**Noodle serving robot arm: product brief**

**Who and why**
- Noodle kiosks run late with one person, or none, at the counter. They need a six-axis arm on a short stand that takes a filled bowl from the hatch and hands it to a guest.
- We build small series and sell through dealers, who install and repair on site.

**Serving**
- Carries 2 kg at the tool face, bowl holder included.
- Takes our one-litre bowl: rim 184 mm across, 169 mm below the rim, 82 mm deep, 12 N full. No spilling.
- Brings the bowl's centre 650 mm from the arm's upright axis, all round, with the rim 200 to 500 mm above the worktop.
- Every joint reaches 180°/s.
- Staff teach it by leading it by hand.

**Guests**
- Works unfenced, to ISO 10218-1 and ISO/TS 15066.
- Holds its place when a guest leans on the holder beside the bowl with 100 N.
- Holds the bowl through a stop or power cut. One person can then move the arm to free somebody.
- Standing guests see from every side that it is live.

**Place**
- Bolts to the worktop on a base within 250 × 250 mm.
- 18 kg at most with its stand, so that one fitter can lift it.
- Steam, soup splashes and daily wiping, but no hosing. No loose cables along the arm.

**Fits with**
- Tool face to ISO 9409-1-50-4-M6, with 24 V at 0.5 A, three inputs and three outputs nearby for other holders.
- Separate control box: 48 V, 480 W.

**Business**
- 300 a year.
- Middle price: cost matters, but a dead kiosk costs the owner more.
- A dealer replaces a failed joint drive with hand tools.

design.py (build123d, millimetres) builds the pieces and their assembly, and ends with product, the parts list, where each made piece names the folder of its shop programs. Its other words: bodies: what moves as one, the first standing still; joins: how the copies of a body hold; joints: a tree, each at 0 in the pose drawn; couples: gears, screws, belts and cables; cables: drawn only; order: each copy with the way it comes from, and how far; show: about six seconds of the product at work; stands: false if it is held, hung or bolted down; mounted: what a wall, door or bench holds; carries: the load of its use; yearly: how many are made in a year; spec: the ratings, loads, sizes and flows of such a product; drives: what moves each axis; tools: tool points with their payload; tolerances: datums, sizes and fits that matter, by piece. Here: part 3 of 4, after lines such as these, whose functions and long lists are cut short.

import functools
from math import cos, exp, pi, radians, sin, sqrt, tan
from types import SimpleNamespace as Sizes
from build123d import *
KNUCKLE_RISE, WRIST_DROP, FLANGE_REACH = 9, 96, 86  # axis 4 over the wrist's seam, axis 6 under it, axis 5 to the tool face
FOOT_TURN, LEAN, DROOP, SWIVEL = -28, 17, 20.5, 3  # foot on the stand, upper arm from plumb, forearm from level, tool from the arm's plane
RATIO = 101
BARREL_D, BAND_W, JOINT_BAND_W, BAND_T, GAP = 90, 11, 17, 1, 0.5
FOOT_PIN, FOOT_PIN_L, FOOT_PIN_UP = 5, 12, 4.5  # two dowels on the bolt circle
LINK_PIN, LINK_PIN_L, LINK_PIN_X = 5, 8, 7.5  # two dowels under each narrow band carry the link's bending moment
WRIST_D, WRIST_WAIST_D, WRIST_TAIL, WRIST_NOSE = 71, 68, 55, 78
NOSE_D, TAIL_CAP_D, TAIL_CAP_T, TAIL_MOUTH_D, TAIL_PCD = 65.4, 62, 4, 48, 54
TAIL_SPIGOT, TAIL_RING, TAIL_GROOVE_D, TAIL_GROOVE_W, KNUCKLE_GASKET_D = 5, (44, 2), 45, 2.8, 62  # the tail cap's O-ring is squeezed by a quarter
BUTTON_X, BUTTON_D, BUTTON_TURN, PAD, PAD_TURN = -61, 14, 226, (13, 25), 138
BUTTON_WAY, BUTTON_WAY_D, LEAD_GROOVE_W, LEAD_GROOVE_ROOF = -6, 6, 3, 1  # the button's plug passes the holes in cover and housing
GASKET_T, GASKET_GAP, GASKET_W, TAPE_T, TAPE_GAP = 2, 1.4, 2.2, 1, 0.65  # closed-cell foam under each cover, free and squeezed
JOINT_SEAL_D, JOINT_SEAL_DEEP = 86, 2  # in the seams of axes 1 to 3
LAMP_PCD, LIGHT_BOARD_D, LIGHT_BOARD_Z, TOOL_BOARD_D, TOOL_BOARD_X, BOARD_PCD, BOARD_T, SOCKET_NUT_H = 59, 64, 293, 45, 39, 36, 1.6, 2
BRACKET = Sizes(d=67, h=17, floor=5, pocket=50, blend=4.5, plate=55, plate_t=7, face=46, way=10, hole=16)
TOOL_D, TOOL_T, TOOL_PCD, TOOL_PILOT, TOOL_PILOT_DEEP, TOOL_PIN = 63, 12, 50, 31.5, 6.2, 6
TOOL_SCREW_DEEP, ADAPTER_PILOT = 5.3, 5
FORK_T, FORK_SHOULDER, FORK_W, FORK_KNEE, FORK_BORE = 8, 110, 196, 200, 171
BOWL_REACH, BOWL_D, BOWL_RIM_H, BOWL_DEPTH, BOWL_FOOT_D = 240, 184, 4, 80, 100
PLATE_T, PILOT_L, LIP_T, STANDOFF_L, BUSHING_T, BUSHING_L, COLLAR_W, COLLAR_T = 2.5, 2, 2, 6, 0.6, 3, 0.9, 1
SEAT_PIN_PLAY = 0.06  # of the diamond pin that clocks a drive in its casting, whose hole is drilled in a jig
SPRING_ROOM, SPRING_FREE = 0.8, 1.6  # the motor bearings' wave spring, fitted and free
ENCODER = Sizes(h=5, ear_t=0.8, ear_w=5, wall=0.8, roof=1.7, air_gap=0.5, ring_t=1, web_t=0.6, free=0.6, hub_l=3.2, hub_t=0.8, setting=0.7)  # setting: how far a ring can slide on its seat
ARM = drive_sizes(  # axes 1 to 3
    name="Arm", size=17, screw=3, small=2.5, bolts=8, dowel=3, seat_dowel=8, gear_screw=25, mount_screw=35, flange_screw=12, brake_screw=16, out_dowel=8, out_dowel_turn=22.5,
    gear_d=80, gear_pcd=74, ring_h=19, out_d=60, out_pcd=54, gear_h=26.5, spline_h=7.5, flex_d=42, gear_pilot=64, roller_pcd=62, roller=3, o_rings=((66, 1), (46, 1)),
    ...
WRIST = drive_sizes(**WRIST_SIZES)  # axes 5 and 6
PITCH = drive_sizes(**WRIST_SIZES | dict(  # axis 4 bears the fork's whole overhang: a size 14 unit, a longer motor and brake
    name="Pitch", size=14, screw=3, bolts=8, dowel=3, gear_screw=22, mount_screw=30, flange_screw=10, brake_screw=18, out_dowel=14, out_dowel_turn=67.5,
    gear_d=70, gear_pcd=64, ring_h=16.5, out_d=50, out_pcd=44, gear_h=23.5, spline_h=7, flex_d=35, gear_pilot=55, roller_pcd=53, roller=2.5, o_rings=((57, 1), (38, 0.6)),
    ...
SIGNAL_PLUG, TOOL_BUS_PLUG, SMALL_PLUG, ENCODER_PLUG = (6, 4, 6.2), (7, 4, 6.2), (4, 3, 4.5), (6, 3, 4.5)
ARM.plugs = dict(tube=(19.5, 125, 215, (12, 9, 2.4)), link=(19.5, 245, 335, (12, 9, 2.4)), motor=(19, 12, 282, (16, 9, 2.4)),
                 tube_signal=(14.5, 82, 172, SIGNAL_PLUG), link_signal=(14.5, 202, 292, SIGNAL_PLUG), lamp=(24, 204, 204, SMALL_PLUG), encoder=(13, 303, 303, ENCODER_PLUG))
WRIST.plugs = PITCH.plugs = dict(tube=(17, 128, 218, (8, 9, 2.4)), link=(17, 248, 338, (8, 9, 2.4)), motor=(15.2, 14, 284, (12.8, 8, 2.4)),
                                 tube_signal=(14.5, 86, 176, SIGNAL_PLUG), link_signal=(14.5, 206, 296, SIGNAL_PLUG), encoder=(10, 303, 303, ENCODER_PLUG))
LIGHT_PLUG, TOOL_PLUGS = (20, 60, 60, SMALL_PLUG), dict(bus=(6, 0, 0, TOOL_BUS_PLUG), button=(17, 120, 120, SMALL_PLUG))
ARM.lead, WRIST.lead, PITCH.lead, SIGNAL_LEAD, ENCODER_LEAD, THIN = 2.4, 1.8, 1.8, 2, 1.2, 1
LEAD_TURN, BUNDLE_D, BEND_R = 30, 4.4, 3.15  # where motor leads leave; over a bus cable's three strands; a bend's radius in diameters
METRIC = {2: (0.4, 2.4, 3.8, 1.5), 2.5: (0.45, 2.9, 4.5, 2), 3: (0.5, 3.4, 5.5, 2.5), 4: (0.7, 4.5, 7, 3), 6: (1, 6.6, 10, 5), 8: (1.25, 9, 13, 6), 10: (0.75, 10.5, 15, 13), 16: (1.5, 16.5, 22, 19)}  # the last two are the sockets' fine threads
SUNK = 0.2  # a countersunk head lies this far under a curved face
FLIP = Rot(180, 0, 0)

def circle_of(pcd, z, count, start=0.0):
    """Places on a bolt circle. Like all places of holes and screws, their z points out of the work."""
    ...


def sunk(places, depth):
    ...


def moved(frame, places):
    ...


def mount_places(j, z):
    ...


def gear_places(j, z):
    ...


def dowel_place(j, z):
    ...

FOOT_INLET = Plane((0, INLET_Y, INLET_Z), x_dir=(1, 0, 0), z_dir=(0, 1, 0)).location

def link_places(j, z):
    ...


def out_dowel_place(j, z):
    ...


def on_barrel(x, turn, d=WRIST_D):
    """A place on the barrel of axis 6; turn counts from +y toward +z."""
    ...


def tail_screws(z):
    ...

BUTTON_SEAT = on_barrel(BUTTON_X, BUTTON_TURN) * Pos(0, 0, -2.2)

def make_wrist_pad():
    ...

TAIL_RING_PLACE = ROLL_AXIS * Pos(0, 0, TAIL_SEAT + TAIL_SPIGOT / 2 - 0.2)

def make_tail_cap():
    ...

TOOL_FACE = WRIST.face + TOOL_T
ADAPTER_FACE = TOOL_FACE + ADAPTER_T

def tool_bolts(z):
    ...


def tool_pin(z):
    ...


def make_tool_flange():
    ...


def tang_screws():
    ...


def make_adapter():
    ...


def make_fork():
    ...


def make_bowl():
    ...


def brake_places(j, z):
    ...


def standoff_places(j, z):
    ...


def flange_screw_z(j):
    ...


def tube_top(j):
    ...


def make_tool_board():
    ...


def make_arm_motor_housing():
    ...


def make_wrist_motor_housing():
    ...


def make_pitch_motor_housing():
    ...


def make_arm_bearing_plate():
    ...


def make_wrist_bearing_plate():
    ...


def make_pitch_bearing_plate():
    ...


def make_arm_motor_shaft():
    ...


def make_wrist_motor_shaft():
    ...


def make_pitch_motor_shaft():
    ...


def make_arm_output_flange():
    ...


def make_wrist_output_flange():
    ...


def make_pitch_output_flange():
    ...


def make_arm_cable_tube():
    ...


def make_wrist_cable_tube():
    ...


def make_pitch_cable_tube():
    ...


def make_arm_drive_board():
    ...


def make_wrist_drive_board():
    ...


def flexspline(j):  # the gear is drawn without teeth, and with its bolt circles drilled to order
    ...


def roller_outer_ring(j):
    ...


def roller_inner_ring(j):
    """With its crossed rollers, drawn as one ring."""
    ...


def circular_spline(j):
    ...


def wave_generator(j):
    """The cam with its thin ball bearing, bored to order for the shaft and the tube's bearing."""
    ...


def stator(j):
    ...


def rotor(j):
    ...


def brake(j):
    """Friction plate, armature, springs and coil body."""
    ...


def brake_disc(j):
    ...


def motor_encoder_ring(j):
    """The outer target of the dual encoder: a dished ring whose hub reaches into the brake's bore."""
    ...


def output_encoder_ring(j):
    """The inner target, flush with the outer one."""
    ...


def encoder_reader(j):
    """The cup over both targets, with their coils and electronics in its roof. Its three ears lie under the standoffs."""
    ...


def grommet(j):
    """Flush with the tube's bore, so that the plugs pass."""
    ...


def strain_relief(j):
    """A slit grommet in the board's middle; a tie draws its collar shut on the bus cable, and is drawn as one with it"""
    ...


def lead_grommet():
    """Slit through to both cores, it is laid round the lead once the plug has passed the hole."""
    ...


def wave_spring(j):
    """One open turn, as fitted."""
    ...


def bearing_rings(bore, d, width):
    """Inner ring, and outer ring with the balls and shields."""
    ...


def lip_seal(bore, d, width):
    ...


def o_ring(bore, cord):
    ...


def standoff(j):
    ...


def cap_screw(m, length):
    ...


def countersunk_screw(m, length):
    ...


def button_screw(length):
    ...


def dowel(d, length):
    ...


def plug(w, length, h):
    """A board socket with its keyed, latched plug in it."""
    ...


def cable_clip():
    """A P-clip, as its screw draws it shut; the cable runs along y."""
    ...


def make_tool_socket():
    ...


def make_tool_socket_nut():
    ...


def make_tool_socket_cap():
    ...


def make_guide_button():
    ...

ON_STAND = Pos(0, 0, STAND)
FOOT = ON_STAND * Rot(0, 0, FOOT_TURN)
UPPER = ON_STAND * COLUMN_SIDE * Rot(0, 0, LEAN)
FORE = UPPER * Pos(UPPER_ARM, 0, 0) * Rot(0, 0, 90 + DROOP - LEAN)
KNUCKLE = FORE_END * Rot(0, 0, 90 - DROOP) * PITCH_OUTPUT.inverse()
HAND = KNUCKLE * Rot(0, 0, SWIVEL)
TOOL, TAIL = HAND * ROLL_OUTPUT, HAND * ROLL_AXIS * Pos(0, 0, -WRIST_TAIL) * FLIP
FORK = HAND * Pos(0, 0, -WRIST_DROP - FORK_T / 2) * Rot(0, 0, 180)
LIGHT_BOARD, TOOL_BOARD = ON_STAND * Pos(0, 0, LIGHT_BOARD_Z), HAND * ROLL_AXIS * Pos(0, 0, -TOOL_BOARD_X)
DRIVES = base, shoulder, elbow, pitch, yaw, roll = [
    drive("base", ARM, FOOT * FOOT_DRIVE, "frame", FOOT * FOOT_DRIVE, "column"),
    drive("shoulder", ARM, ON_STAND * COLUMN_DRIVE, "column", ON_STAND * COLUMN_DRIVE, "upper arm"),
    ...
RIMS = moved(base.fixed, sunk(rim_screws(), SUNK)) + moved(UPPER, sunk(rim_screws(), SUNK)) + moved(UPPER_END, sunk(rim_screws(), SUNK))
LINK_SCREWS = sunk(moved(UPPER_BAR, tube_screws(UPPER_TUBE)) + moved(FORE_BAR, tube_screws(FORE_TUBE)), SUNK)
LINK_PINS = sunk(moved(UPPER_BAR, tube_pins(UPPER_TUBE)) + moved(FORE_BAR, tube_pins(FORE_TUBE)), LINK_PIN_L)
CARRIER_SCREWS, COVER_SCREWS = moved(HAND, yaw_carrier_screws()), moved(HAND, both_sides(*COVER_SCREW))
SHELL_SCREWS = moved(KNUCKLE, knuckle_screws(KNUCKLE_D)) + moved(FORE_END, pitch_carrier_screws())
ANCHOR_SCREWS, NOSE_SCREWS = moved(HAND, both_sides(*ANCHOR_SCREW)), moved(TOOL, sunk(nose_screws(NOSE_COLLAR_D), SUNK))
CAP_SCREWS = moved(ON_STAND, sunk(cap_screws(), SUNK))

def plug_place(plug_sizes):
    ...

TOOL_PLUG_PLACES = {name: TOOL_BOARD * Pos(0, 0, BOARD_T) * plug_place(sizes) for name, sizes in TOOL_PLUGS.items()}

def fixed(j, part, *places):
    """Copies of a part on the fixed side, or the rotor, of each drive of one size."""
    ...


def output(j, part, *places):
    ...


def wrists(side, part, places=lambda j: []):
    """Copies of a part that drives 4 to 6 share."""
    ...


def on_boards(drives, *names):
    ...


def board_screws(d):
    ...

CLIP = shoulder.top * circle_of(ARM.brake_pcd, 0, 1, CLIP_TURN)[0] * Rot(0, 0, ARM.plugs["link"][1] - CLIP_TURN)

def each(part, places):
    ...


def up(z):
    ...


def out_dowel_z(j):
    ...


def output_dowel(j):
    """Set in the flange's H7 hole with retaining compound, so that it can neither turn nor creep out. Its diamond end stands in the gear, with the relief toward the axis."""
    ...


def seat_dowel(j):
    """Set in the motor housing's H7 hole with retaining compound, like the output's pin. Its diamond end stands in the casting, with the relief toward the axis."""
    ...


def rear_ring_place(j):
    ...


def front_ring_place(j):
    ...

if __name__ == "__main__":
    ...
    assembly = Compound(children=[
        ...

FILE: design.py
        *each(button_screw(6), COVER_SCREWS),  # Cover screw
        HAND * make_wrist_pad(),  # Wrist pad-1
        HAND * BUTTON_SEAT * make_guide_button(),  # Guide button-1
        HAND * on_barrel(BUTTON_WAY, BUTTON_TURN, NOSE_D) * lead_grommet(),  # Lead grommet-1
        HAND * make_tail_cap(),  # Tail cap-1
        HAND * TAIL_RING_PLACE * o_ring(*TAIL_RING),  # Tail O-ring-1
        *each(countersunk_screw(2.5, 8), moved(HAND, sunk(tail_screws(-WRIST_TAIL), SUNK))),  # Tail screw
        TOOL_BOARD * make_tool_board(),  # Tool board-1

        TOOL_PLUG_PLACES["bus"] * plug(*TOOL_PLUGS["bus"][3]),  # Tool board plug-1
        TOOL_PLUG_PLACES["button"] * plug(*TOOL_PLUGS["button"][3]),  # Button plug-1
        TAIL * make_tool_socket(),  # Tool socket-1
        TAIL * make_tool_socket_nut(),  # Tool socket nut-1
        TAIL * up(SOCKET_NUT_H) * make_tool_socket_cap(),  # Tool socket cap-1
        TOOL * make_tool_flange(),  # Tool flange-1
        *each(cap_screw(3, 12), moved(TOOL, link_places(WRIST, TOOL_FACE - TOOL_SCREW_DEEP))),  # Tool flange screw
        TOOL * tool_pin(TOOL_FACE - 6)[0] * dowel(TOOL_PIN, 12),  # Tool pin-1
        TOOL * make_adapter(),  # Adapter-1
        *each(cap_screw(6, 16), moved(TOOL, tool_bolts(ADAPTER_FACE - 6.5))),  # Adapter bolt
        FORK * make_fork(),  # Fork-1
        *each(cap_screw(4, 16), moved(TOOL, sunk(tang_screws(), 4.5))),  # Fork screw
        FORK * Pos(BOWL_REACH, 0, FORK_T) * make_bowl(),  # Bowl-1
        *fixed(ARM, make_arm_motor_housing()),  # Arm motor housing
        *fixed(ARM, seat_dowel(ARM), *dowel_place(ARM, ARM.seat - ARM.seat_dowel / 2)),  # Arm seat dowel
        *fixed(ARM, stator(ARM)),  # Arm stator
        *fixed(ARM, rotor(ARM)),  # Arm rotor
        *fixed(ARM, make_arm_motor_shaft()),  # Arm motor shaft
        *fixed(ARM, bearing_rings(*ARM.front)[0], up(ARM.bearing_z)),  # Arm front bearing inner ring
        *fixed(ARM, bearing_rings(*ARM.front)[1], up(ARM.bearing_z)),  # Arm front bearing outer ring
        *fixed(ARM, bearing_rings(*ARM.rear)[0], up(ARM.wall_z - ARM.rear[2])),  # Arm rear bearing inner ring
        *fixed(ARM, bearing_rings(*ARM.rear)[1], up(ARM.wall_z - ARM.rear[2])),  # Arm rear bearing outer ring
        *fixed(ARM, make_arm_bearing_plate()),  # Arm bearing plate
        *fixed(ARM, wave_spring(ARM), up(ARM.seal_z - LIP_T)),  # Arm wave spring
        *fixed(ARM, lip_seal(*ARM.front[:2], ARM.seal_w), up(ARM.seal_z + ARM.seal_w) * FLIP),  # Arm shaft seal
        *fixed(ARM, o_ring(*ARM.o_rings[0]), rear_ring_place(ARM)),  # Arm rear O-ring
        *fixed(ARM, flexspline(ARM)),  # Arm flexspline
        *fixed(ARM, roller_outer_ring(ARM)),  # Arm roller bearing outer ring
        *output(ARM, roller_inner_ring(ARM)),  # Arm roller bearing inner ring
        *output(ARM, circular_spline(ARM)),  # Arm circular spline
        *fixed(ARM, wave_generator(ARM)),  # Arm wave generator
        *fixed(ARM, cap_screw(ARM.screw, ARM.gear_screw), *gear_places(ARM, ARM.ring_h)),  # Arm gear screw
        *fixed(ARM, cap_screw(ARM.screw, ARM.mount_screw), *mount_places(ARM, ARM.ring_h)),  # Arm mount screw
        *output(ARM, o_ring(*ARM.o_rings[1]), front_ring_place(ARM)),  # Arm front O-ring
        *output(ARM, make_arm_output_flange()),  # Arm output flange
        *output(ARM, output_dowel(ARM), *out_dowel_place(ARM, out_dowel_z(ARM))),  # Arm output dowel
        *output(ARM, cap_screw(ARM.screw, ARM.flange_screw), *circle_of(ARM.out_pcd, flange_screw_z(ARM), ARM.bolts)),  # Arm flange screw
        *output(ARM, make_arm_cable_tube()),  # Arm cable tube
        *output(ARM, bearing_rings(*ARM.inner)[0], up(ARM.inner_z)),  # Arm tube bearing inner ring
        *fixed(ARM, bearing_rings(*ARM.inner)[1], up(ARM.inner_z)),  # Arm tube bearing outer ring
        *output(ARM, grommet(ARM), up(tube_top(ARM))),  # Arm grommet
        *fixed(ARM, brake(ARM)),  # Arm brake
        *fixed(ARM, brake_disc(ARM)),  # Arm brake disc
        *fixed(ARM, cap_screw(ARM.small, ARM.brake_screw), *brake_places(ARM, ARM.brake_z)),  # Arm brake screw
        *fixed(ARM, motor_encoder_ring(ARM)),  # Arm motor encoder ring
        *output(ARM, output_encoder_ring(ARM)),  # Arm output encoder ring
        *fixed(ARM, encoder_reader(ARM)),  # Arm encoder reader
        *fixed(ARM, standoff(ARM), *standoff_places(ARM, ARM.back)),  # Arm standoff
        *fixed(ARM, make_arm_drive_board(), up(ARM.board_z) * FLIP),  # Arm drive board
        *each(cap_screw(ARM.small, 6), sum(map(board_screws, DRIVES[:3]), [])),  # Arm board screw
        *on_boards(DRIVES[:3], "tube", "link"),  # Arm bus plug
        *on_boards(DRIVES[:3], "tube_signal", "link_signal"),  # Arm signal plug
        *on_boards(DRIVES[:3], "motor"),  # Arm motor plug
        *on_boards(DRIVES[:3], "encoder"),  # Arm encoder plug
        *on_boards(DRIVES[:3], "lamp"),  # Arm lamp plug
        *each(strain_relief(ARM), [d.top for d in DRIVES[:3]]),  # Arm strain relief
        CLIP * cable_clip(),  # Arm cable clip-1
        *fixed(PITCH, make_pitch_motor_housing()),  # Pitch motor housing
        *fixed(PITCH, seat_dowel(PITCH), *dowel_place(PITCH, PITCH.seat - PITCH.seat_dowel / 2)),  # Pitch seat dowel
        *fixed(PITCH, stator(PITCH)),  # Pitch stator
        *fixed(PITCH, rotor(PITCH)),  # Pitch rotor
        *fixed(PITCH, make_pitch_motor_shaft()),  # Pitch motor shaft
        *fixed(PITCH, make_pitch_bearing_plate()),  # Pitch bearing plate
        *fixed(PITCH, o_ring(*PITCH.o_rings[0]), rear_ring_place(PITCH)),  # Pitch rear O-ring
        *fixed(PITCH, flexspline(PITCH)),  # Pitch flexspline
        *fixed(PITCH, roller_outer_ring(PITCH)),  # Pitch roller bearing outer ring
        *output(PITCH, roller_inner_ring(PITCH)),  # Pitch roller bearing inner ring
        *output(PITCH, circular_spline(PITCH)),  # Pitch circular spline
        *fixed(PITCH, wave_generator(PITCH)),  # Pitch wave generator
        *fixed(PITCH, cap_screw(PITCH.screw, PITCH.gear_screw), *gear_places(PITCH, PITCH.ring_h)),  # Pitch gear screw
        *fixed(PITCH, cap_screw(PITCH.screw, PITCH.mount_screw), *mount_places(PITCH, PITCH.ring_h)),  # Pitch mount screw
        *output(PITCH, o_ring(*PITCH.o_rings[1]), front_ring_place(PITCH)),  # Pitch front O-ring
        *output(PITCH, make_pitch_output_flange()),  # Pitch output flange
        *output(PITCH, output_dowel(PITCH), *out_dowel_place(PITCH, out_dowel_z(PITCH))),  # Pitch output dowel
        *output(PITCH, cap_screw(PITCH.screw, PITCH.flange_screw), *circle_of(PITCH.out_pcd, flange_screw_z(PITCH), PITCH.bolts)),  # Pitch flange screw
        *output(PITCH, make_pitch_cable_tube()),  # Pitch cable tube
        *fixed(PITCH, brake(PITCH)),  # Pitch brake
        *fixed(PITCH, brake_disc(PITCH)),  # Pitch brake disc
        *fixed(PITCH, cap_screw(PITCH.small, PITCH.brake_screw), *brake_places(PITCH, PITCH.brake_z)),  # Pitch brake screw
        *fixed(WRIST, make_wrist_motor_housing()),  # Wrist motor housing
        *fixed(WRIST, seat_dowel(WRIST), *dowel_place(WRIST, WRIST.seat - WRIST.seat_dowel / 2)),  # Wrist seat dowel
        *fixed(WRIST, stator(WRIST)),  # Wrist stator
        *fixed(WRIST, rotor(WRIST)),  # Wrist rotor
        *fixed(WRIST, make_wrist_motor_shaft()),  # Wrist motor shaft
        *fixed(WRIST, make_wrist_bearing_plate()),  # Wrist bearing plate
        *fixed(WRIST, o_ring(*WRIST.o_rings[0]), rear_ring_place(WRIST)),  # Wrist rear O-ring
        *fixed(WRIST, flexspline(WRIST)),  # Wrist flexspline
        *fixed(WRIST, roller_outer_ring(WRIST)),  # Wrist roller bearing outer ring
        *output(WRIST, roller_inner_ring(WRIST)),  # Wrist roller bearing inner ring
        *output(WRIST, circular_spline(WRIST)),  # Wrist circular spline
        *fixed(WRIST, wave_generator(WRIST)),  # Wrist wave generator
        *fixed(WRIST, cap_screw(WRIST.screw, WRIST.gear_screw), *gear_places(WRIST, WRIST.ring_h)),  # Wrist gear screw
        *fixed(WRIST, cap_screw(WRIST.screw, WRIST.mount_screw), *mount_places(WRIST, WRIST.ring_h)),  # Wrist mount screw
        *output(WRIST, o_ring(*WRIST.o_rings[1]), front_ring_place(WRIST)),  # Wrist front O-ring
        *output(WRIST, make_wrist_output_flange()),  # Wrist output flange
        *output(WRIST, output_dowel(WRIST), *out_dowel_place(WRIST, out_dowel_z(WRIST))),  # Wrist output dowel
        *output(WRIST, cap_screw(WRIST.screw, WRIST.flange_screw), *circle_of(WRIST.out_pcd, flange_screw_z(WRIST), WRIST.bolts)),  # Wrist flange screw
        *output(WRIST, make_wrist_cable_tube()),  # Wrist cable tube
        *fixed(WRIST, brake(WRIST)),  # Wrist brake
        *fixed(WRIST, brake_disc(WRIST)),  # Wrist brake disc
        *fixed(WRIST, cap_screw(WRIST.small, WRIST.brake_screw), *brake_places(WRIST, WRIST.brake_z)),  # Wrist brake screw
        *wrists(fixed, bearing_rings(*WRIST.front)[0], lambda j: [up(j.bearing_z)]),  # Wrist front bearing inner ring
        *wrists(fixed, bearing_rings(*WRIST.front)[1], lambda j: [up(j.bearing_z)]),  # Wrist front bearing outer ring
        *wrists(fixed, bearing_rings(*WRIST.rear)[0], lambda j: [up(j.wall_z - j.rear[2])]),  # Wrist rear bearing inner ring
        *wrists(fixed, bearing_rings(*WRIST.rear)[1], lambda j: [up(j.wall_z - j.rear[2])]),  # Wrist rear bearing outer ring
        *wrists(fixed, wave_spring(WRIST), lambda j: [up(j.seal_z - LIP_T)]),  # Wrist wave spring
        *wrists(fixed, lip_seal(*WRIST.front[:2], WRIST.seal_w), lambda j: [up(j.seal_z + j.seal_w) * FLIP]),  # Wrist shaft seal
        *wrists(output, bearing_rings(*WRIST.inner)[0], lambda j: [up(j.inner_z)]),  # Wrist tube bearing inner ring
        *wrists(fixed, bearing_rings(*WRIST.inner)[1], lambda j: [up(j.inner_z)]),  # Wrist tube bearing outer ring
        *wrists(output, grommet(WRIST), lambda j: [up(tube_top(j))]),  # Wrist grommet
        *wrists(fixed, motor_encoder_ring(WRIST), lambda j: [up(j.back - WRIST.back)]),  # Wrist motor encoder ring
        *wrists(output, output_encoder_ring(WRIST), lambda j: [up(j.back - WRIST.back)]),  # Wrist output encoder ring
        *wrists(fixed, encoder_reader(WRIST), lambda j: [up(j.back - WRIST.back)]),  # Wrist encoder reader
        *wrists(fixed, standoff(WRIST), lambda j: standoff_places(j, j.back)),  # Wrist standoff
        *wrists(fixed, make_wrist_drive_board(), lambda j: [up(j.board_z) * FLIP]),  # Wrist drive board
        *each(cap_screw(WRIST.small, 6), sum(map(board_screws, DRIVES[3:]), [])),  # Wrist board screw
        *on_boards(DRIVES[3:], "tube", "link"),  # Wrist bus plug
        *on_boards(DRIVES[3:], "tube_signal", "link_signal"),  # Wrist signal plug
        *on_boards(DRIVES[3:], "motor"),  # Wrist motor plug
        *on_boards(DRIVES[3:], "encoder"),  # Wrist encoder plug
        *each(strain_relief(WRIST), [pitch.top, yaw.top]),  # Wrist strain relief
    ])


# ================================================================ product
def made(name, material, finish, **more):
    return {name: {"folder": name.lower().replace(" ", "_"), "material": material, "finish": finish, **more}}


def bought(name, what, finish=None, material=None, grams=None, **more):
    given = {"finish": finish, "material": material, "grams": grams}
    return {name: {"bought": what, **{k: v for k, v in given.items() if v}, **more}}


def threads(places, m, length, male=False):
    return [{"male": male, "d": m, "pitch": METRIC[m][0], "from": point(p), "to": point(p, 0, 0, -length)} for p in places]


def point(frame, *xyz):
    return [round(v, 3) for v in (frame * Pos(*xyz)).position]


def way(frame, *xyz):
    return [round(v, 6) for v in (frame * Pos(*(xyz or (0, 0, 1)))).position - frame.position]


CAST, BAR, WHITE, GREY = "aluminium A356", "aluminium 6061-T6", "#f2f3f5 paint", "#868c8f rubber"
pieces = {}
for entry in [
    *[made(n, "mild steel S235", WHITE) for n in ("Floor plate", "Stand post", "Stand top")],
    *[made(n, CAST, WHITE) for n in ("Foot", "Column", "Arm head", "Elbow head", "Wrist head", "Wrist housing")],
    *[made(n, "aluminium 6063-T6", WHITE) for n in ("Upper arm tube", "Forearm tube")],
    *[made(n, "PA12", WHITE) for n in ("Column cap", "Service cover", "Elbow cap", "Wrist head cap", "Knuckle cap", "Wrist cover", "Tail cap")],
    *[made(n, "silicone", GREY) for n in ("Waist band", "Joint band", "Link band")],
    *[made(n, "foam", GREY) for n in ("Column gasket", "Elbow gasket", "Wrist head gasket", "Knuckle gasket")],  # closed-cell silicone sponge, adhesive on one side
    made("Foot cover", "aluminium 5052-H32", "aluminium"), made("Light ring", "resin", "#7ff5cf plastic"), made("Knuckle bracket", BAR, WHITE),
    *[made(n, BAR, "aluminium") for n in ("Pitch seal carrier", "Seal carrier", "Nose seal carrier")],
    made("Light board", "FR4", "green plastic"), made("Tool board", "FR4", "green plastic"),
    made("Tool flange", "aluminium 7075-T6", "anodised aluminium"), made("Adapter", BAR, "#17181a anodised aluminium"), made("Fork", BAR, "#232d35 anodised aluminium"),
    bought("Foot bolt", "ISO4762 M8x25"), bought("Adapter bolt", "ISO4762 M6x16"), bought("Fork screw", "ISO4762 M4x16"), bought("Tool flange screw", "ISO4762 M3x12"), bought("Yaw screw", "ISO4762 M3x10"),
    bought("Back cap screw", "ISO4762 M2.5x8"), *[bought(n, f"ISO10642 M3x{length}") for n, length in (("Foot cover screw", 6), ("Cap screw", 8), ("Rim screw", 8), ("Link screw", 6))], bought("Pitch screw", "ISO10642 M3x12"), bought("Tail screw", "ISO10642 M2.5x8"),
    bought("Cover screw", "ISO7380 M3x6", WHITE), bought("Shell screw", "ISO7380 M3x8", WHITE), bought("Carrier screw", "ISO7380 M3x10", WHITE), bought("Anchor screw", "ISO7380 M3x12", WHITE),
    bought("Board screw", "TAPPING 2.2x6.5"), bought("Cap insert", "INSERT M3x4"), bought("Tool pin", "ISO2338 6x12"), bought("Foot pin", f"ISO2338 {FOOT_PIN}x{FOOT_PIN_L}"),
    bought("Nose screw", "ISO10642 M2.5x6"), bought("Link pin", f"ISO2338 {LINK_PIN}x{LINK_PIN_L}"),
    *[bought(n, f"shaft seal {j.flange_d} x {j.wiper_d} x {j.wiper_w} NBR", "black rubber", "rubber NBR", grams) for n, j, grams in (("Pitch output seal", PITCH, 4), ("Output seal", WRIST, 3))],
    bought("Joint seal", f"low-friction face seal, V type, {JOINT_SEAL_D} mm, NBR", "black rubber", "rubber NBR", 1.5),
    bought("Hatch seal", f"self-adhesive closed-cell foam tape {GASKET_W} x {TAPE_T}", GREY, "foam", 0.1),
    bought("Tail O-ring", "ORING {}x{}".format(*TAIL_RING)), bought("Knuckle sleeve", f"flanged PTFE cable sleeve {BRACKET.way} x {WRIST.tube_bore}", "white plastic", "PTFE"),
    bought("Lead grommet", f"slit sealing grommet for two {THIN} mm cores in a {BUTTON_WAY_D} mm hole", "black rubber", "silicone", 0.1),
    bought("Supply socket", "M12 hybrid panel connector with plugged leads, 2 power poles 63 V 12 A and 4 signal poles 63 V 1.5 A, M16 x 1.5 mounting thread with O-ring", "nickel", "brass C360", 22, threads=threads([Pos()], 16, 8, True)),
    bought("Tool socket", "M8 panel socket, 8 poles, 30 V 1.5 A, for boards", "nickel", "brass C360", 6, threads=threads([up(SOCKET_NUT_H)], 10, SOCKET_NUT_H + TAIL_CAP_T, True)),
    bought("Tool socket nut", "panel nut M10 x 0.75", "nickel", "brass C360", 1, threads=threads([up(SOCKET_NUT_H)], 10, SOCKET_NUT_H)),
    bought("Tool socket cap", "sealing cap for an M8 socket", "black rubber", "TPE", 0.3),
    bought("Guide button", "flat sealed push button 14 mm, 24 V 50 mA, with a plugged lead", "stainless steel", "stainless steel 304", 1.5),
    bought("Wrist pad", "self-adhesive silicone patch 13 x 25", "#c4c5b8 rubber", "silicone", 0.3),
    bought("Cable anchor", "cable tie mount, tapped M3", "white plastic", "PA6", 0.4, threads=threads([Pos()], 3, 6)),
    bought("Arm cable clip", f"P-clip for a {BUNDLE_D} mm bundle", "black plastic", "PA6", 0.3),
    *[bought(n, "JST SH upright socket with plug, 2 poles, 50 V 1 A", "white plastic", "PA6", 0.2) for n in ("Light board plug", "Arm lamp plug", "Button plug")],
    *[bought(n, "JST SH upright socket with plug, 4 poles, 50 V 1 A", "white plastic", "PA6", 0.2) for n in ("Arm encoder plug", "Wrist encoder plug")],
    *[bought(n, "Molex Pico-Clasp upright socket with latched plug, 4 poles, 100 V 1.5 A", "white plastic", "PA6", 0.2) for n in ("Arm signal plug", "Wrist signal plug")],
    bought("Tool board plug", "Molex Pico-Clasp upright socket with latched plug, 5 poles, 100 V 1.5 A", "white plastic", "PA6", 0.2),
    *[bought(n, f"Molex Pico-Lock {what}, socket with plug", "white plastic", "PA6", 0.5) for n, what in (
        ("Arm bus plug", "2.0, 4 poles, two cores a rail, 11 A"), ("Arm motor plug", "2.0, 6 poles, 6.5 A"), ("Wrist bus plug", "2.0, 2 poles, 6.5 A"), ("Wrist motor plug", "1.5, 5 poles, 3.5 A"))],
    bought("Bowl", "ribbed noodle bowl, 1 litre", "#141414 plastic", "PP", 45, prop=True),
]:
    pieces |= entry

for j in (ARM, PITCH, WRIST):
    n, m = j.name, j.screw
    gear = (f"strain wave reducer, hat type, size {j.size}, {RATIO}:1, {j.average} N m allowed average, {j.nominal} N m nominal at 2000 rpm, {j.peak} N m peak, {j.momentary} N m momentary, "
            f"with a crossed roller bearing of {j.gear_d} mm")
    motor = f"frameless servo motor {j.stator_d} x {j.stator_l} mm, 48 V, {j.watts} W, {j.torque} N m rated, {j.top_torque} N m and {j.amps} A peak"
    holder = f"spring-applied disc brake {j.brake_d} x {j.brake_l} mm, {j.holding} N m, 48 V 4 W"
    for entry in [
        made(f"{n} motor housing", BAR, "aluminium"), made(f"{n} motor shaft", "alloy steel 42CrMo4", "steel"), made(f"{n} output flange", "aluminium 7075-T6", "anodised aluminium"), made(f"{n} cable tube", BAR, "aluminium"),
        bought(f"{n} stator", motor, "copper", "electrical steel M270-35A", j.grams["stator"]), bought(f"{n} rotor", motor, "blackened steel", "steel C45", j.grams["rotor"]),
        *[bought(f"{n} {part}", gear, "steel", "alloy steel 42CrMo4", grams) for part, grams in zip(("flexspline", "wave generator", "roller bearing outer ring", "roller bearing inner ring"), j.gear_grams)],
        bought(f"{n} circular spline", gear, "blackened steel", "ductile iron", j.gear_grams[4], threads=threads(circle_of(j.out_pcd, j.gear_h, j.bolts), m, j.spline_h)),
        made(f"{n} bearing plate", BAR, "aluminium"), *[bought(f"{n} {where} O-ring", "ORING {}x{}".format(*size)) for where, size in zip(("rear", "front"), j.o_rings)],
        bought(f"{n} seat dowel", f"diamond locating pin {j.dowel} x {j.seat_dowel} mm, hardened and ground, shank m6, head {SEAT_PIN_PLAY} under size", "steel", "tool steel O1"),
        bought(f"{n} output dowel", f"diamond locating pin {j.dowel} x {j.out_dowel} mm, hardened and ground, shank m6", "steel", "tool steel O1"),
        bought(f"{n} brake", holder, "blackened steel", "steel C45", j.grams["brake"], threads=threads(standoff_places(j, j.brake_z), j.small, 4.5)),
        bought(f"{n} brake disc", holder, "#7a5a3a plastic", "phenolic laminate", j.grams["disc"]),
        *[bought(f"{n} {where} screw", f"ISO4762 M{size}x{length}") for where, size, length in (("gear", m, j.gear_screw), ("mount", m, j.mount_screw), ("flange", m, j.flange_screw), ("brake", j.small, j.brake_screw))],
    ]:
        pieces |= entry

for j in (ARM, WRIST):  # drive 4 shares these with drives 5 and 6
    n = j.name
    encoder = f"dual inductive encoder kit for hollow robot joints, {j.encoder_d} x 7 mm, both rings absolute to 17 bits, RS-485, 5 V 80 mA, with a plugged lead"
    for entry in [
        made(f"{n} drive board", "FR4", "green plastic"),
        *[bought(f"{n} {where} bearing {which} ring", f"ball bearing {number}-2RS C3, {' x '.join(map(str, size))}", "steel", "bearing steel 100Cr6", round(size[0] / 8, 1))
          for where, number, size in zip(("front", "rear", "tube"), j.bearings, (j.front, j.rear, j.inner)) for which in ("inner", "outer")],
        bought(f"{n} wave spring", f"bearing preload wave spring for a {j.front[1]} mm bore, {j.waves} waves of {j.strip} mm strip, {SPRING_FREE} mm free, {j.front[0]} N at {SPRING_ROOM} mm", "steel", "spring steel", flexible=True),
        bought(f"{n} shaft seal", f"shaft seal {j.front[0]} x {j.front[1]} x {j.seal_w} NBR", "black rubber", "rubber NBR", 1.5),
        *[bought(f"{n} {which} encoder ring", encoder, "anodised aluminium", BAR, round(j.encoder_d / 25, 1)) for which in ("motor", "output")],
        bought(f"{n} encoder reader", encoder, "black plastic", "PPS-GF40", round(j.encoder_d / 9)),
        bought(f"{n} grommet", f"cable bushing with a {j.tube_bore} mm bore", "black rubber", "rubber NBR", 0.2),
        bought(f"{n} strain relief", f"slit strain relief grommet with tie, for a {j.board_hole} mm hole", "black rubber", "rubber NBR", 0.4),
        bought(f"{n} standoff", f"hexagon standoff M{j.small} x {STANDOFF_L}, male and female", "brass", "brass C360", 0.6, threads=threads([Pos()], j.small, 4, True) + threads([up(STANDOFF_L)], j.small, 5)),
        bought(f"{n} board screw", f"ISO4762 M{j.small}x6"),
    ]:
        pieces |= entry


def copies(name, first, last=None):
    return [f"{name}-{k}" for k in range(first, (last or first) + 1)]


def piece_of(d, name):
    return next(piece for piece in (f"{d.j.name} {name}", f"Wrist {name}") if piece in pieces)


def of(d, *names):
    """The copies of these pieces in one drive."""
    count = {"gear screw": d.j.bolts // 2, "mount screw": d.j.bolts, "flange screw": d.j.bolts, "brake screw": 3, "standoff": 3, "board screw": 3, "bus plug": 2, "signal plug": 2}
    found = []
    for name in names:
        before, many = [piece_of(other, name) for other in DRIVES[:DRIVES.index(d)]].count(piece_of(d, name)), count.get(name, 1)
        found += copies(piece_of(d, name), before * many + 1, (before + 1) * many)
    return found


def plugs_of(d):
    return of(d, "bus plug", "signal plug", "motor plug", "encoder plug", *["lamp plug"] * (d.j is ARM))


def relief_of(d):
    """No cable passes through axis 6."""
    return [] if d is roll else of(d, "strain relief")


bodies = {
    "frame": ["Floor plate-1", "Stand post-1", "Stand top-1", "Foot-1", "Joint seal-1", *copies("Foot pin", 1, 2)],
    "column": ["Column-1", "Waist band-1", "Column cap-1", "Light ring-1", "Light board-1", "Light board plug-1", "Service cover-1", *copies("Cap insert", 1, 3), *copies("Cap screw", 1, 3), *copies("Board screw", 1, 3), *copies("Rim screw", 1, 8),
               "Column gasket-1", "Hatch seal-1", "Joint seal-2", "Arm cable clip-1"],
    "upper arm": ["Upper arm tube-1", *copies("Arm head", 1, 2), *copies("Joint band", 1, 2), *copies("Link band", 1, 2), *copies("Rim screw", 9, 24), *copies("Link screw", 1, 12), *copies("Link pin", 1, 4)],
    "forearm": ["Elbow head-1", "Elbow cap-1", "Forearm tube-1", "Wrist head-1", "Wrist head cap-1", "Pitch seal carrier-1", "Pitch output seal-1", *copies("Link band", 3, 4), *copies("Link screw", 13, 24), *copies("Link pin", 5, 8), *copies("Back cap screw", 1, 6), *copies("Shell screw", 5, 7),
                "Joint seal-3", "Elbow gasket-1", "Wrist head gasket-1"],
    "knuckle": ["Knuckle bracket-1", "Knuckle cap-1", "Knuckle gasket-1", "Knuckle sleeve-1", *copies("Pitch screw", 1, 4), *copies("Yaw screw", 1, 6), *copies("Shell screw", 1, 4)],
    "wrist": ["Wrist housing-1", "Wrist cover-1", "Wrist pad-1", "Guide button-1", "Tail cap-1", "Tool board-1", "Tool board plug-1", "Button plug-1", "Tool socket-1", "Seal carrier-1", *copies("Output seal", 1, 2), *copies("Carrier screw", 1, 6),
              "Tool socket nut-1", *copies("Cover screw", 1, 2), *copies("Cable anchor", 1, 2), *copies("Anchor screw", 1, 2), *copies("Tail screw", 1, 3), *copies("Board screw", 4, 6),
              "Nose seal carrier-1", *copies("Nose screw", 1, 3), "Tail O-ring-1", "Lead grommet-1", "Tool socket cap-1"],
    "tool": ["Tool flange-1", "Tool pin-1", "Adapter-1", "Fork-1", "Bowl-1", *copies("Tool flange screw", 1, 6), *copies("Adapter bolt", 1, 4), *copies("Fork screw", 1, 2)],
}
joins = [  # Screws in metal are set with medium threadlocker. Stators, rotors, tubes, encoder rings and the rear bearings' outer rings are bonded with retaining compound.
    ["Stand post-1", "Floor plate-1", "weld"], ["Stand post-1", "Stand top-1", "weld"],  # MIG fillets
    ["Light ring-1", "Column cap-1", "glue"], ["Service cover-1", "Column-1", "snap"], ["Wrist pad-1", "Wrist cover-1", "glue"], ["Guide button-1", "Wrist cover-1", "glue"],
    *[[insert, "Column cap-1", "press"] for insert in copies("Cap insert", 1, 3)],  # knurled and melted in
    ["Waist band-1", "Column-1", "glue"], ["Joint band-1", "Arm head-1", "glue"], ["Joint band-2", "Arm head-2", "glue"],
    *[[f"Link band-{k}", "Upper arm tube-1" if k < 3 else "Forearm tube-1", "glue"] for k in (1, 2, 3, 4)],
    *[[pin, "Upper arm tube-1", "press"] for pin in copies("Link pin", 1, 4)], *[[pin, "Forearm tube-1", "press"] for pin in copies("Link pin", 5, 8)],
    *[[pin, head, "press"] for k, head in enumerate(("Arm head-1", "Arm head-2", "Elbow head-1", "Wrist head-1")) for pin in copies("Link pin", 2 * k + 1, 2 * k + 2)],
    ["Pitch output seal-1", "Pitch seal carrier-1", "press"], ["Output seal-1", "Seal carrier-1", "press"], ["Output seal-2", "Nose seal carrier-1", "press"],  # seals and grommets are drawn as squeezed
    ["Lead grommet-1", "Wrist housing-1", "press"], ["Tool socket cap-1", "Tool socket-1", "press"],
    *[[seal, casting, "press"] for seal, casting in zip(copies("Joint seal", 1, 3), ("Foot-1", "Column-1", "Elbow head-1"))],
    ["Column gasket-1", "Column-1", "glue"], ["Hatch seal-1", "Column-1", "glue"], ["Elbow gasket-1", "Elbow head-1", "glue"], ["Wrist head gasket-1", "Wrist head-1", "glue"],
    ["Knuckle gasket-1", "Knuckle bracket-1", "glue"], *[[pin, "Stand top-1", "press"] for pin in copies("Foot pin", 1, 2)],
    ["Light board plug-1", "Light board-1", "solder"], *[[part, "Tool board-1", "solder"] for part in ("Tool board plug-1", "Button plug-1", "Tool socket-1")],
    ["Tool pin-1", "Adapter-1", "press"], ["Bowl-1", "Fork-1", "rests"],
]
links = ["frame", "column", "upper arm", "forearm", "knuckle", "wrist", "tool"]
BEND = 90 + DROOP - LEAN
travel = [(360, 0, 180), (135, LEAN, 180), (120, BEND, 180), (360, -LEAN - BEND, 180), (147, SWIVEL - 90, 200), (360, 0, 200)]  # each way from upright, angle in this pose, speed; the elbow stops before its tubes cross, and the controller also keeps the links apart
joints, couples, drives = [], [], []
for d, on, moves, (swing, angle, speed) in zip(DRIVES, links, links[1:], travel):
    spinning = f"{d.axis} rotor"
    bodies[d.carrier] += plugs_of(d) + relief_of(d) + of(d, "motor housing", "seat dowel", "stator", "front bearing outer ring", "rear bearing outer ring", "bearing plate", "wave spring", "shaft seal", "rear O-ring", "flexspline",
                                                         "roller bearing outer ring", "gear screw", "mount screw", "brake", "brake screw", "encoder reader", "standoff", "drive board", "board screw")
    bodies[d.driven] += of(d, "roller bearing inner ring", "circular spline", "front O-ring", "output flange", "output dowel", "flange screw", "cable tube", "tube bearing inner ring", "grommet", "output encoder ring")
    bodies[spinning] = of(d, "motor shaft", "rotor", "front bearing inner ring", "rear bearing inner ring", "wave generator", "tube bearing outer ring", "brake disc", "motor encoder ring")
    for first, second, how in [
        ("stator", "motor housing", "glue"), ("rotor", "motor shaft", "glue"), ("wave generator", "motor shaft", "press"), ("seat dowel", "motor housing", "glue"), ("output dowel", "output flange", "glue"),
        ("front bearing inner ring", "motor shaft", "press"), ("rear bearing inner ring", "motor shaft", "press"), ("rear bearing outer ring", "motor housing", "glue"),  # the front outer ring floats on its wave spring
        ("tube bearing outer ring", "wave generator", "press"), ("shaft seal", "bearing plate", "press"), ("cable tube", "output flange", "glue"),
        ("motor encoder ring", "motor shaft", "glue"), ("output encoder ring", "cable tube", "glue"), ("grommet", "cable tube", "press"),
    ]:
        joins += [[copy, *of(d, second), how] for copy in of(d, first)]
    joins += [[copy, *of(d, "drive board"), "solder"] for copy in plugs_of(d)]  # only the socket is soldered; its plug is drawn as one with it
    joins += [[copy, *of(d, "drive board"), "snap"] for copy in relief_of(d)]
    axis = {"at": point(d.fixed), "axis": way(d.fixed)}
    joints += [{"name": d.axis, "type": "hinge", "on": on, "moves": moves, **axis, "range": [-swing - angle, swing - angle]}, {"name": spinning, "type": "hinge", "on": d.carrier, "moves": spinning, **axis}]
    ratio, geared = (RATIO, "circular spline") if d.carrier == on else (-RATIO, "flexspline")  # drives 3 and 5 ride on the link that they move
    couples += [{"follows": spinning, "drive": d.axis, "ratio": ratio, "between": of(d, "wave generator", geared), "unit": True}]
    drives += [{"joint": d.axis, "by": of(d, "stator", "rotor"), "rated": d.j.rated, "peak": d.j.peak, "speed": speed, "brake": True}]


# ---------------------------------------------------------------- order of assembly
def put(names, direction=None, travel=40):
    return {"put": [names] if isinstance(names, str) else names, **({"from": direction, "travel": travel} if direction else {})}


def one_by_one(name, first, places, travel=15):
    return [put(f"{name}-{first + k}", way(place), travel) for k, place in enumerate(places)]


def group(name, *steps):
    return {"group": name, "steps": list(steps)}


def stretched(name):
    return {"put": [name], "in_place": "opened"}


def relief(d):
    """Slit, it is laid round the threaded cable and pushed into the board."""
    return [put(copy, way(d.top), 8) for copy in relief_of(d)]


def cartridge(d, *last):
    """A drive is built and plugged on the bench, then lowered onto its seat and screwed down.
    Each press goes through the tight ring alone, and the shaft's rear end stands on the anvil while its wave generator goes on.
    While the encoder rings' bond cures, a gauge that stands on the brake holds both at their air gap."""
    front, rear, a = way(d.fixed), way(d.fixed, 0, 0, -1), d.axis
    rings = lambda where: of(d, f"{where} bearing inner ring", f"{where} bearing outer ring")
    return [
        group(f"{a} drive",
              put(of(d, "motor housing")), put(of(d, "seat dowel"), rear, 40), put(of(d, "stator"), front, 30),
              group(f"{a} shaft", put(of(d, "motor shaft")), put(of(d, "rotor"), rear, 50), put(rings("front"), front, 25), put(rings("rear"), rear, 25)), put(f"@{a} shaft", front, 60),
              put(of(d, "wave spring"), front, 25), group(f"{a} plate", put(of(d, "bearing plate")), put(of(d, "shaft seal"), front, 10)), put(f"@{a} plate", front, 25),
              put(of(d, "rear O-ring"), front, 20), put(of(d, "flexspline", "roller bearing outer ring", "roller bearing inner ring", "circular spline", "wave generator"), front, 25), put(of(d, "gear screw"), front, 30),
              put(rings("tube"), front, 8), put(of(d, "brake", "brake disc"), rear, 20), put(of(d, "brake screw"), rear, 25), put(of(d, "motor encoder ring"), rear, 10), put(of(d, "front O-ring"), front, 5),
              group(f"{a} output", put(of(d, "output flange")), put(of(d, "cable tube"), rear, 20), put(of(d, "output dowel"), front, 15), put(of(d, "grommet"), front, 8)), put(f"@{a} output", front, 85),
              put(of(d, "flange screw"), front, 15), put(of(d, "output encoder ring"), rear, 8), put(of(d, "encoder reader"), rear, 10), put(of(d, "standoff"), rear, 12),
              group(f"{a} board", put(of(d, "drive board")), put(plugs_of(d), rear, 8)), put(f"@{a} board", rear, 12), *last, put(of(d, "board screw"), rear, 12)),
        put(f"@{a} drive", front, 90), put(of(d, "mount screw"), front, 45),
    ]


UP, DOWN, FRONT, BACK = [0, 0, 1], [0, 0, -1], [0, -1, 0], [0, 1, 0]
AHEAD, ASTERN = way(TOOL), way(TOOL, 0, 0, -1)
order = [  # Each lead is plugged at one end on the bench and drawn through its link on a cord; its other end is plugged outside on its service loop, or under a cap that goes on after it.
    put("Floor plate-1"), put("Stand post-1", UP, 20), put("Stand top-1", UP, 20), put(copies("Foot pin", 1, 2), UP, 15),
    group("foot", put("Foot-1"), put("Supply socket-1", way(FOOT * FOOT_INLET), 25), put("Joint seal-1", UP, 8), *cartridge(base, *relief(base)), put("Foot cover-1", DOWN, 10), put(copies("Foot cover screw", 1, 4), DOWN, 15)),
    put("@foot", UP, 20), put(copies("Foot bolt", 1, 4), UP, 80),
    put("Column-1", UP, 40), *one_by_one("Rim screw", 1, RIMS[:8]), stretched("Waist band-1"), put("Joint seal-2", FRONT, 8),
    *cartridge(shoulder, *relief(shoulder), put("Arm cable clip-1", way(shoulder.top), 10)), put("Hatch seal-1", [-1, 0, 0], 8), put("Service cover-1", [-1, 0, 0], 20), put("Column gasket-1", UP, 8),
    group("column cap", put("Column cap-1"), *one_by_one("Cap insert", 1, CAP_SCREWS, 10), put("Light ring-1", UP, 8),
          group("light", put("Light board-1"), put("Light board plug-1", DOWN, 8)), put("@light", DOWN, 20), put(copies("Board screw", 1, 3), DOWN, 20)),
    put("@column cap", UP, 15), *one_by_one("Cap screw", 1, CAP_SCREWS),
    group("upper arm", put("Arm head-1"), put("Upper arm tube-1", way(UPPER, 1, 0, 0), 25), put("Arm head-2", way(UPPER, 1, 0, 0), 25), *one_by_one("Link screw", 1, LINK_SCREWS[:12]),
          *one_by_one("Link pin", 1, LINK_PINS[:4]), stretched("Link band-1"), stretched("Link band-2")),
    put("@upper arm", FRONT, 25), *one_by_one("Rim screw", 9, RIMS[8:16]), stretched("Joint band-1"),

    group("forearm", put("Elbow head-1"), put("Forearm tube-1", way(FORE, 1, 0, 0), 25), put("Wrist head-1", way(FORE, 1, 0, 0), 25), *one_by_one("Link screw", 13, LINK_SCREWS[12:]),
          *one_by_one("Link pin", 5, LINK_PINS[4:]), stretched("Link band-3"), stretched("Link band-4"),
          put("Joint seal-3", FRONT, 8), *cartridge(elbow), *cartridge(pitch),
          group("pitch seal", put("Pitch seal carrier-1"), put("Pitch output seal-1", FRONT, 8)), put("@pitch seal", FRONT, 20), *one_by_one("Shell screw", 5, SHELL_SCREWS[4:])),
    put("@forearm", BACK, 25), *one_by_one("Rim screw", 17, RIMS[16:]), stretched("Joint band-2"), *relief(elbow),
    group("knuckle", put("Knuckle bracket-1"), put("Knuckle sleeve-1", BACK, 25)), put("@knuckle", FRONT, 10), put(copies("Pitch screw", 1, 4), FRONT, 15),
    group("wrist", put("Wrist housing-1"), *[{"put": [f"Cable anchor-{k}"], "path": [[-8 * v for v in way(place)], [0, 0, 120]]} for k, place in enumerate(ANCHOR_SCREWS, 1)],
          *one_by_one("Anchor screw", 1, ANCHOR_SCREWS), *cartridge(roll), *cartridge(yaw, *relief(yaw)),
          group("yaw seal", put("Seal carrier-1"), put("Output seal-1", UP, 8)), put("@yaw seal", UP, 20), *one_by_one("Carrier screw", 1, CARRIER_SCREWS),
          group("nose seal", put("Nose seal carrier-1"), put("Output seal-2", AHEAD, 8)), put("@nose seal", AHEAD, 45), *one_by_one("Nose screw", 1, NOSE_SCREWS),
          group("wrist cover", put("Wrist cover-1"), put("Guide button-1", way(HAND * BUTTON_SEAT), 8), put("Wrist pad-1", way(HAND * on_barrel(BUTTON_X, PAD_TURN)), 8)),
          # The button's plug goes through the housing's hole and the grommet round its lead; the lead is drawn in from the open tail as the cover slides home.
          put("Lead grommet-1", way(HAND * BUTTON_SEAT), 8), put("@wrist cover", AHEAD, 85), *one_by_one("Cover screw", 1, COVER_SCREWS), put("Tool flange-1", AHEAD, 10), put(copies("Tool flange screw", 1, 6), AHEAD, 20),
          group("tail", put("Tail cap-1"), stretched("Tail O-ring-1"), group("tool board", put("Tool board-1"), put(["Tool board plug-1", "Button plug-1"], AHEAD, 8), put("Tool socket-1", ASTERN, 8)), put("@tool board", AHEAD, 25),
                put(copies("Board screw", 4, 6), AHEAD, 12), put("Tool socket nut-1", ASTERN, 8), put("Tool socket cap-1", ASTERN, 8)),
          put("@tail", ASTERN, 30), put(copies("Tail screw", 1, 3), ASTERN, 12)),
    put("@wrist", DOWN, 25), put(copies("Yaw screw", 1, 6), UP, 40), *relief(pitch), put("Knuckle gasket-1", UP, 25), put("Knuckle cap-1", UP, 60), *one_by_one("Shell screw", 1, SHELL_SCREWS[:4]),
    put(["Elbow gasket-1", "Wrist head gasket-1"], BACK, 20), put(["Elbow cap-1", "Wrist head cap-1"], BACK, 25), put(copies("Back cap screw", 1, 6), BACK, 25),
    group("holder", put("Adapter-1"), put("Tool pin-1", ASTERN, 15), put("Fork-1", AHEAD, 10), put(copies("Fork screw", 1, 2), ASTERN, 25)),
    put("@holder", AHEAD, 15), put(copies("Adapter bolt", 1, 4), AHEAD, 20), put("Bowl-1", UP, 90),
]


# ---------------------------------------------------------------- cables
ARCH, ENTRY = SIGNAL_PLUG[2] + BEND_R * SIGNAL_LEAD, 1.3  # over a board: the top of a lead's arch, and its way into a side-entry plug


def course(stops):
    spots = [Vector(point(frame, *xyz)) for _, frame, *xyz in stops]
    return spots, [(b - a).normalized() for a, b in zip(spots, spots[1:])]


def cable(d, finish, *stops):
    """Straight runs from stop to stop, each (body, frame, x, y, z), with bends of a little over three diameters."""
    spots, runs = course(stops)
    through = [(stops[0][0], spots[0], runs[0])]
    for (body, *_), spot, before, after in zip(stops[1:], spots[1:], runs, runs[1:]):
        lead = BEND_R * d * tan(radians(before.get_angle(after)) / 2)
        through += [(body, spot - before * lead, before), (body, spot + after * lead, after)] if lead > 0.3 else [(body, spot, after)]
    through += [(stops[-1][0], spots[-1], runs[-1])]
    return {"d": d, "finish": finish, "through": [[body, [round(v, 2) for v in spot], [round(v, 4) for v in run]] for body, spot, run in through]}


def strand(trunk, turn):
    """The stops of a strand that lies beside a trunk's middle line, at an angle round it."""
    (spots, runs), stops = course(trunk), []
    side = Vector(way(Plane(spots[0], z_dir=runs[0]).location * Rot(0, 0, turn), (BUNDLE_D - SIGNAL_LEAD) / 2, 0, 0))
    for (body, *_), spot, before, after in zip(trunk, spots, [runs[0], *runs], [*runs, runs[-1]]):
        skew = side.dot(after) / (1 + before.dot(after))
        stops.append((body, Pos(spot + side - before * skew)))
        side -= (before + after) * skew
    return stops


def bus(core, first, trunk, last):
    """48 V, 0 V and the signal quad, side by side along a trunk; first and last are each strand's stops from there to its plug."""
    strands = (core, "red rubber"), (core, "black rubber"), (SIGNAL_LEAD, "grey rubber")
    return [cable(d, finish, *first[k][::-1], *strand(trunk, 120 * k), *last[k]) for k, (d, finish) in enumerate(strands)]


def at_plug(d, name, out=0.0, high=ENTRY, side=0.0):
    """Before a side-entry plug's mouth; side counts along the mouth."""
    return (d.carrier, d.top * plug_place(d.j.plugs[name]), side, -d.j.plugs[name][3][1] / 2 - out, high)


def into_upright(d, name):
    return [(d.carrier, d.top * plug_place(d.j.plugs[name]), 0, 0, high) for high in (ARCH, SIGNAL_PLUG[2])]


def through_axis(d):
    """From over the board's strain relief down the hollow axis."""
    return [(d.carrier, d.top, 0, 0, ARCH), (d.carrier, d.top, 0, 0, 0), (d.driven, d.output, 0, 0, d.j.gear_h)]


def tube_tails(d):
    """The cores turn back into their plug."""
    bend = BEND_R * d.j.core + 0.3
    cores = [[at_plug(d, "tube", bend + 1 - side / 2, 0.6 * ARCH, 1.8 * bend + side), at_plug(d, "tube", bend + 1 - side / 2, 2, side), at_plug(d, "tube", side=side)] for side in (-d.j.core / 2, d.j.core / 2)]
    return [*cores, into_upright(d, "tube_signal")]


def link_tails(d, out):
    cores = [[at_plug(d, "link", out, side=side), at_plug(d, "link", side=side)] for side in (-d.j.core / 2, d.j.core / 2)]
    return [*cores, [at_plug(d, "link", -4, ARCH, 7), *into_upright(d, "link_signal")]]


def leads(d):
    j = d.j
    run, beside = d.fixed * Rot(0, 0, LEAD_TURN), j.lead / 2 + THIN / 2 + 0.3
    level, inboard, outlet = j.board_z - BOARD_T - 2.5 * j.lead, j.lead_r - 2, j.tube_end + ENCODER.roof
    socket, arch = d.top * plug_place(j.plugs["encoder"]), ENCODER_PLUG[2] + BEND_R * ENCODER_LEAD + GAP
    return [cable(j.lead, "red rubber", (d.carrier, run, j.lead_r, 0, j.wall_z + 1), (d.carrier, run, j.lead_r, 0, level), at_plug(d, "motor", high=2, side=1.5)),
            cable(THIN, "blue rubber", (d.carrier, run, j.brake_d / 2, beside, j.back + 5), (d.carrier, run, j.lead_r - 0.5, beside, j.back + 3), (d.carrier, run, j.lead_r - 0.5, beside, level),
                  (d.carrier, run, inboard - 4, beside, level), at_plug(d, "motor", side=-3)),
            cable(ENCODER_LEAD, "green rubber", (d.carrier, run, j.encoder_d / 2, 0, outlet), (d.carrier, run, inboard, 0, outlet), (d.carrier, run, inboard, 0, j.board_z - BOARD_T - arch),
                  (d.carrier, socket, 0, 0, arch), (d.carrier, socket, 0, 0, ENCODER_PLUG[2]))]


# The control box holds the mains parts, a 48 V battery, soft-starting fuses, the braking shunt and the two-channel stop circuit. No mains enters the arm; the socket's shell earths the foot.
# Its three rails come in by the supply socket and go from board to board in the bus cable: power in the red and black strands and the bus plugs, the rest in the grey quad and the signal plugs.
# Rail POWER, 48 V, 10 A electronic fuse: the bridges only. Stop channel 2 opens it; the shunt stays on the arm's side of that contactor, and each board has bulk capacitors and a surge clamp.
#   Up to the elbow each pole has two AWG 20 cores on two contacts (11 A), drawn as one strand
#   Beyond it each has one (6.5 A), behind the 6.3 A fuse of the wrist boards; the controller keeps the three wrist drives' sum under 5 A.
# Rail SAFE, 48 V, 1 A fuse: the six brake coils and the 12 V converters of the gate drivers, and nothing else. Stop channel 1 opens it: no bridge can switch and every brake closes,
#   whatever the firmware does and however the motors feed POWER. The release button, on a lead from the box, gives SAFE from the battery in short pulses with POWER open, and its selector names by CAN the one drive board that opens its brake, so that one person can move the arm by hand.
# Rail LOGIC, 48 V, 1 A fuse: controllers, encoders and the tool board. It stays on through a stop, and on the battery through a power cut, so the turns of axes 1, 4 and 6 stay counted.
# Rail 12 V, 0.2 A: from SAFE on each drive board, for its gate drivers; on drive 2 also the light board, by the lamp plug.
# Rails 5 V, 0.2 A and 3.3 V: from LOGIC on each drive board and the tool board, for the controller (40 mA), the encoder (80 mA), its transceiver (20 mA) and the CAN transceiver (30 mA), which stands 60 V on the bus.
# Rail 24 V, 0.5 A: from LOGIC on the tool board, for the tool socket; the bus does not come out there.
# Motors 1 to 3 (6.3 A rms at peak torque), 4 (3.2 A), 5 and 6 (1.6 A): the bridge of their own drive board, by the red lead and the motor plug; three phases drawn as one lead
# Brakes 1 to 6 (48 V, 0.08 A): SAFE and the switch on their own drive board, by the blue lead and the motor plug; two cores drawn as one lead
# Encoders 1 to 6 (5 V, 0.08 A; rotor and output angle from one reader): the RS-485 port of their own drive board, by the green lead and the encoder plug; four cores drawn as one lead
# Each phase's shunt is read by a current amplifier on 3.3 V, through a pair of tracks from its pads. CAN and the encoder's pair have a TVS array at each socket.
# The tool board's plug takes the quad on poles 1 to 4, as the signal plugs do, and the black 0 V core on pole 5; SAFE ends there unused.
# Guide button: an input of the tool board, by its own lead and the button plug.
# The bus cables are finished and tested beforehand: their plugs pass the hollow axes one after the other. A motor's own leads get their plug on the bench.
LAMP_PLUG = shoulder.top * plug_place(ARM.plugs["lamp"])
BUTTON_RUN, GROOVE_R = HAND * on_barrel(0, BUTTON_TURN, 0), WRIST_D / 2 - LEAD_GROOVE_ROOF - THIN / 2 - 0.1
PAIR = [(0.6, "red rubber"), (-0.6, "black rubber")]
COLUMN_LOOP = [("column", ON_STAND * Rot(0, 0, 45 * k), 28, 0, 153 + 2 * k) for k in range(-7, 1)]  # takes axis 1's twist, and lets drive 2 be plugged outside the column
KNUCKLE_LOOP = [("knuckle", KNUCKLE, 0, y, z) for y, z in ((0, 13), (-16, 26), (-16, 44), (12, 44), (12, KNUCKLE_RISE))]  # takes the twist of axes 4 and 5
WRIST_LOOP = [("wrist", HAND, x, y, z) for x, y, z in ((-2, -20, -79), (10, -14, -101), (26, -18, -86), (26, 14, -80), (20, 21, -104), (2, 16, -113))]  # lets drive 5 be plugged outside the housing
TOOL_LOOP = [("wrist", HAND, x, y, z) for x, y, z in ((7, -10, -114), (27, -9, -115), (27, 6, -114), (9, 7, -107), (8, 1, -90))]  # lets the tail cap come 65 out, to be plugged there
BUTTON_LOOP = [HAND * on_barrel(x, turn, d) for x, turn, d in ((15, 222, 52), (22, 180, 56), (22, 135, 56), (22, 90, 56), (20, 45, 56), (13, 8, 38))]  # and so does the button's lead
TOOL_PLUG_TOP = ("wrist", TOOL_PLUG_PLACES["bus"], 0, 0, TOOL_BUS_PLUG[2])
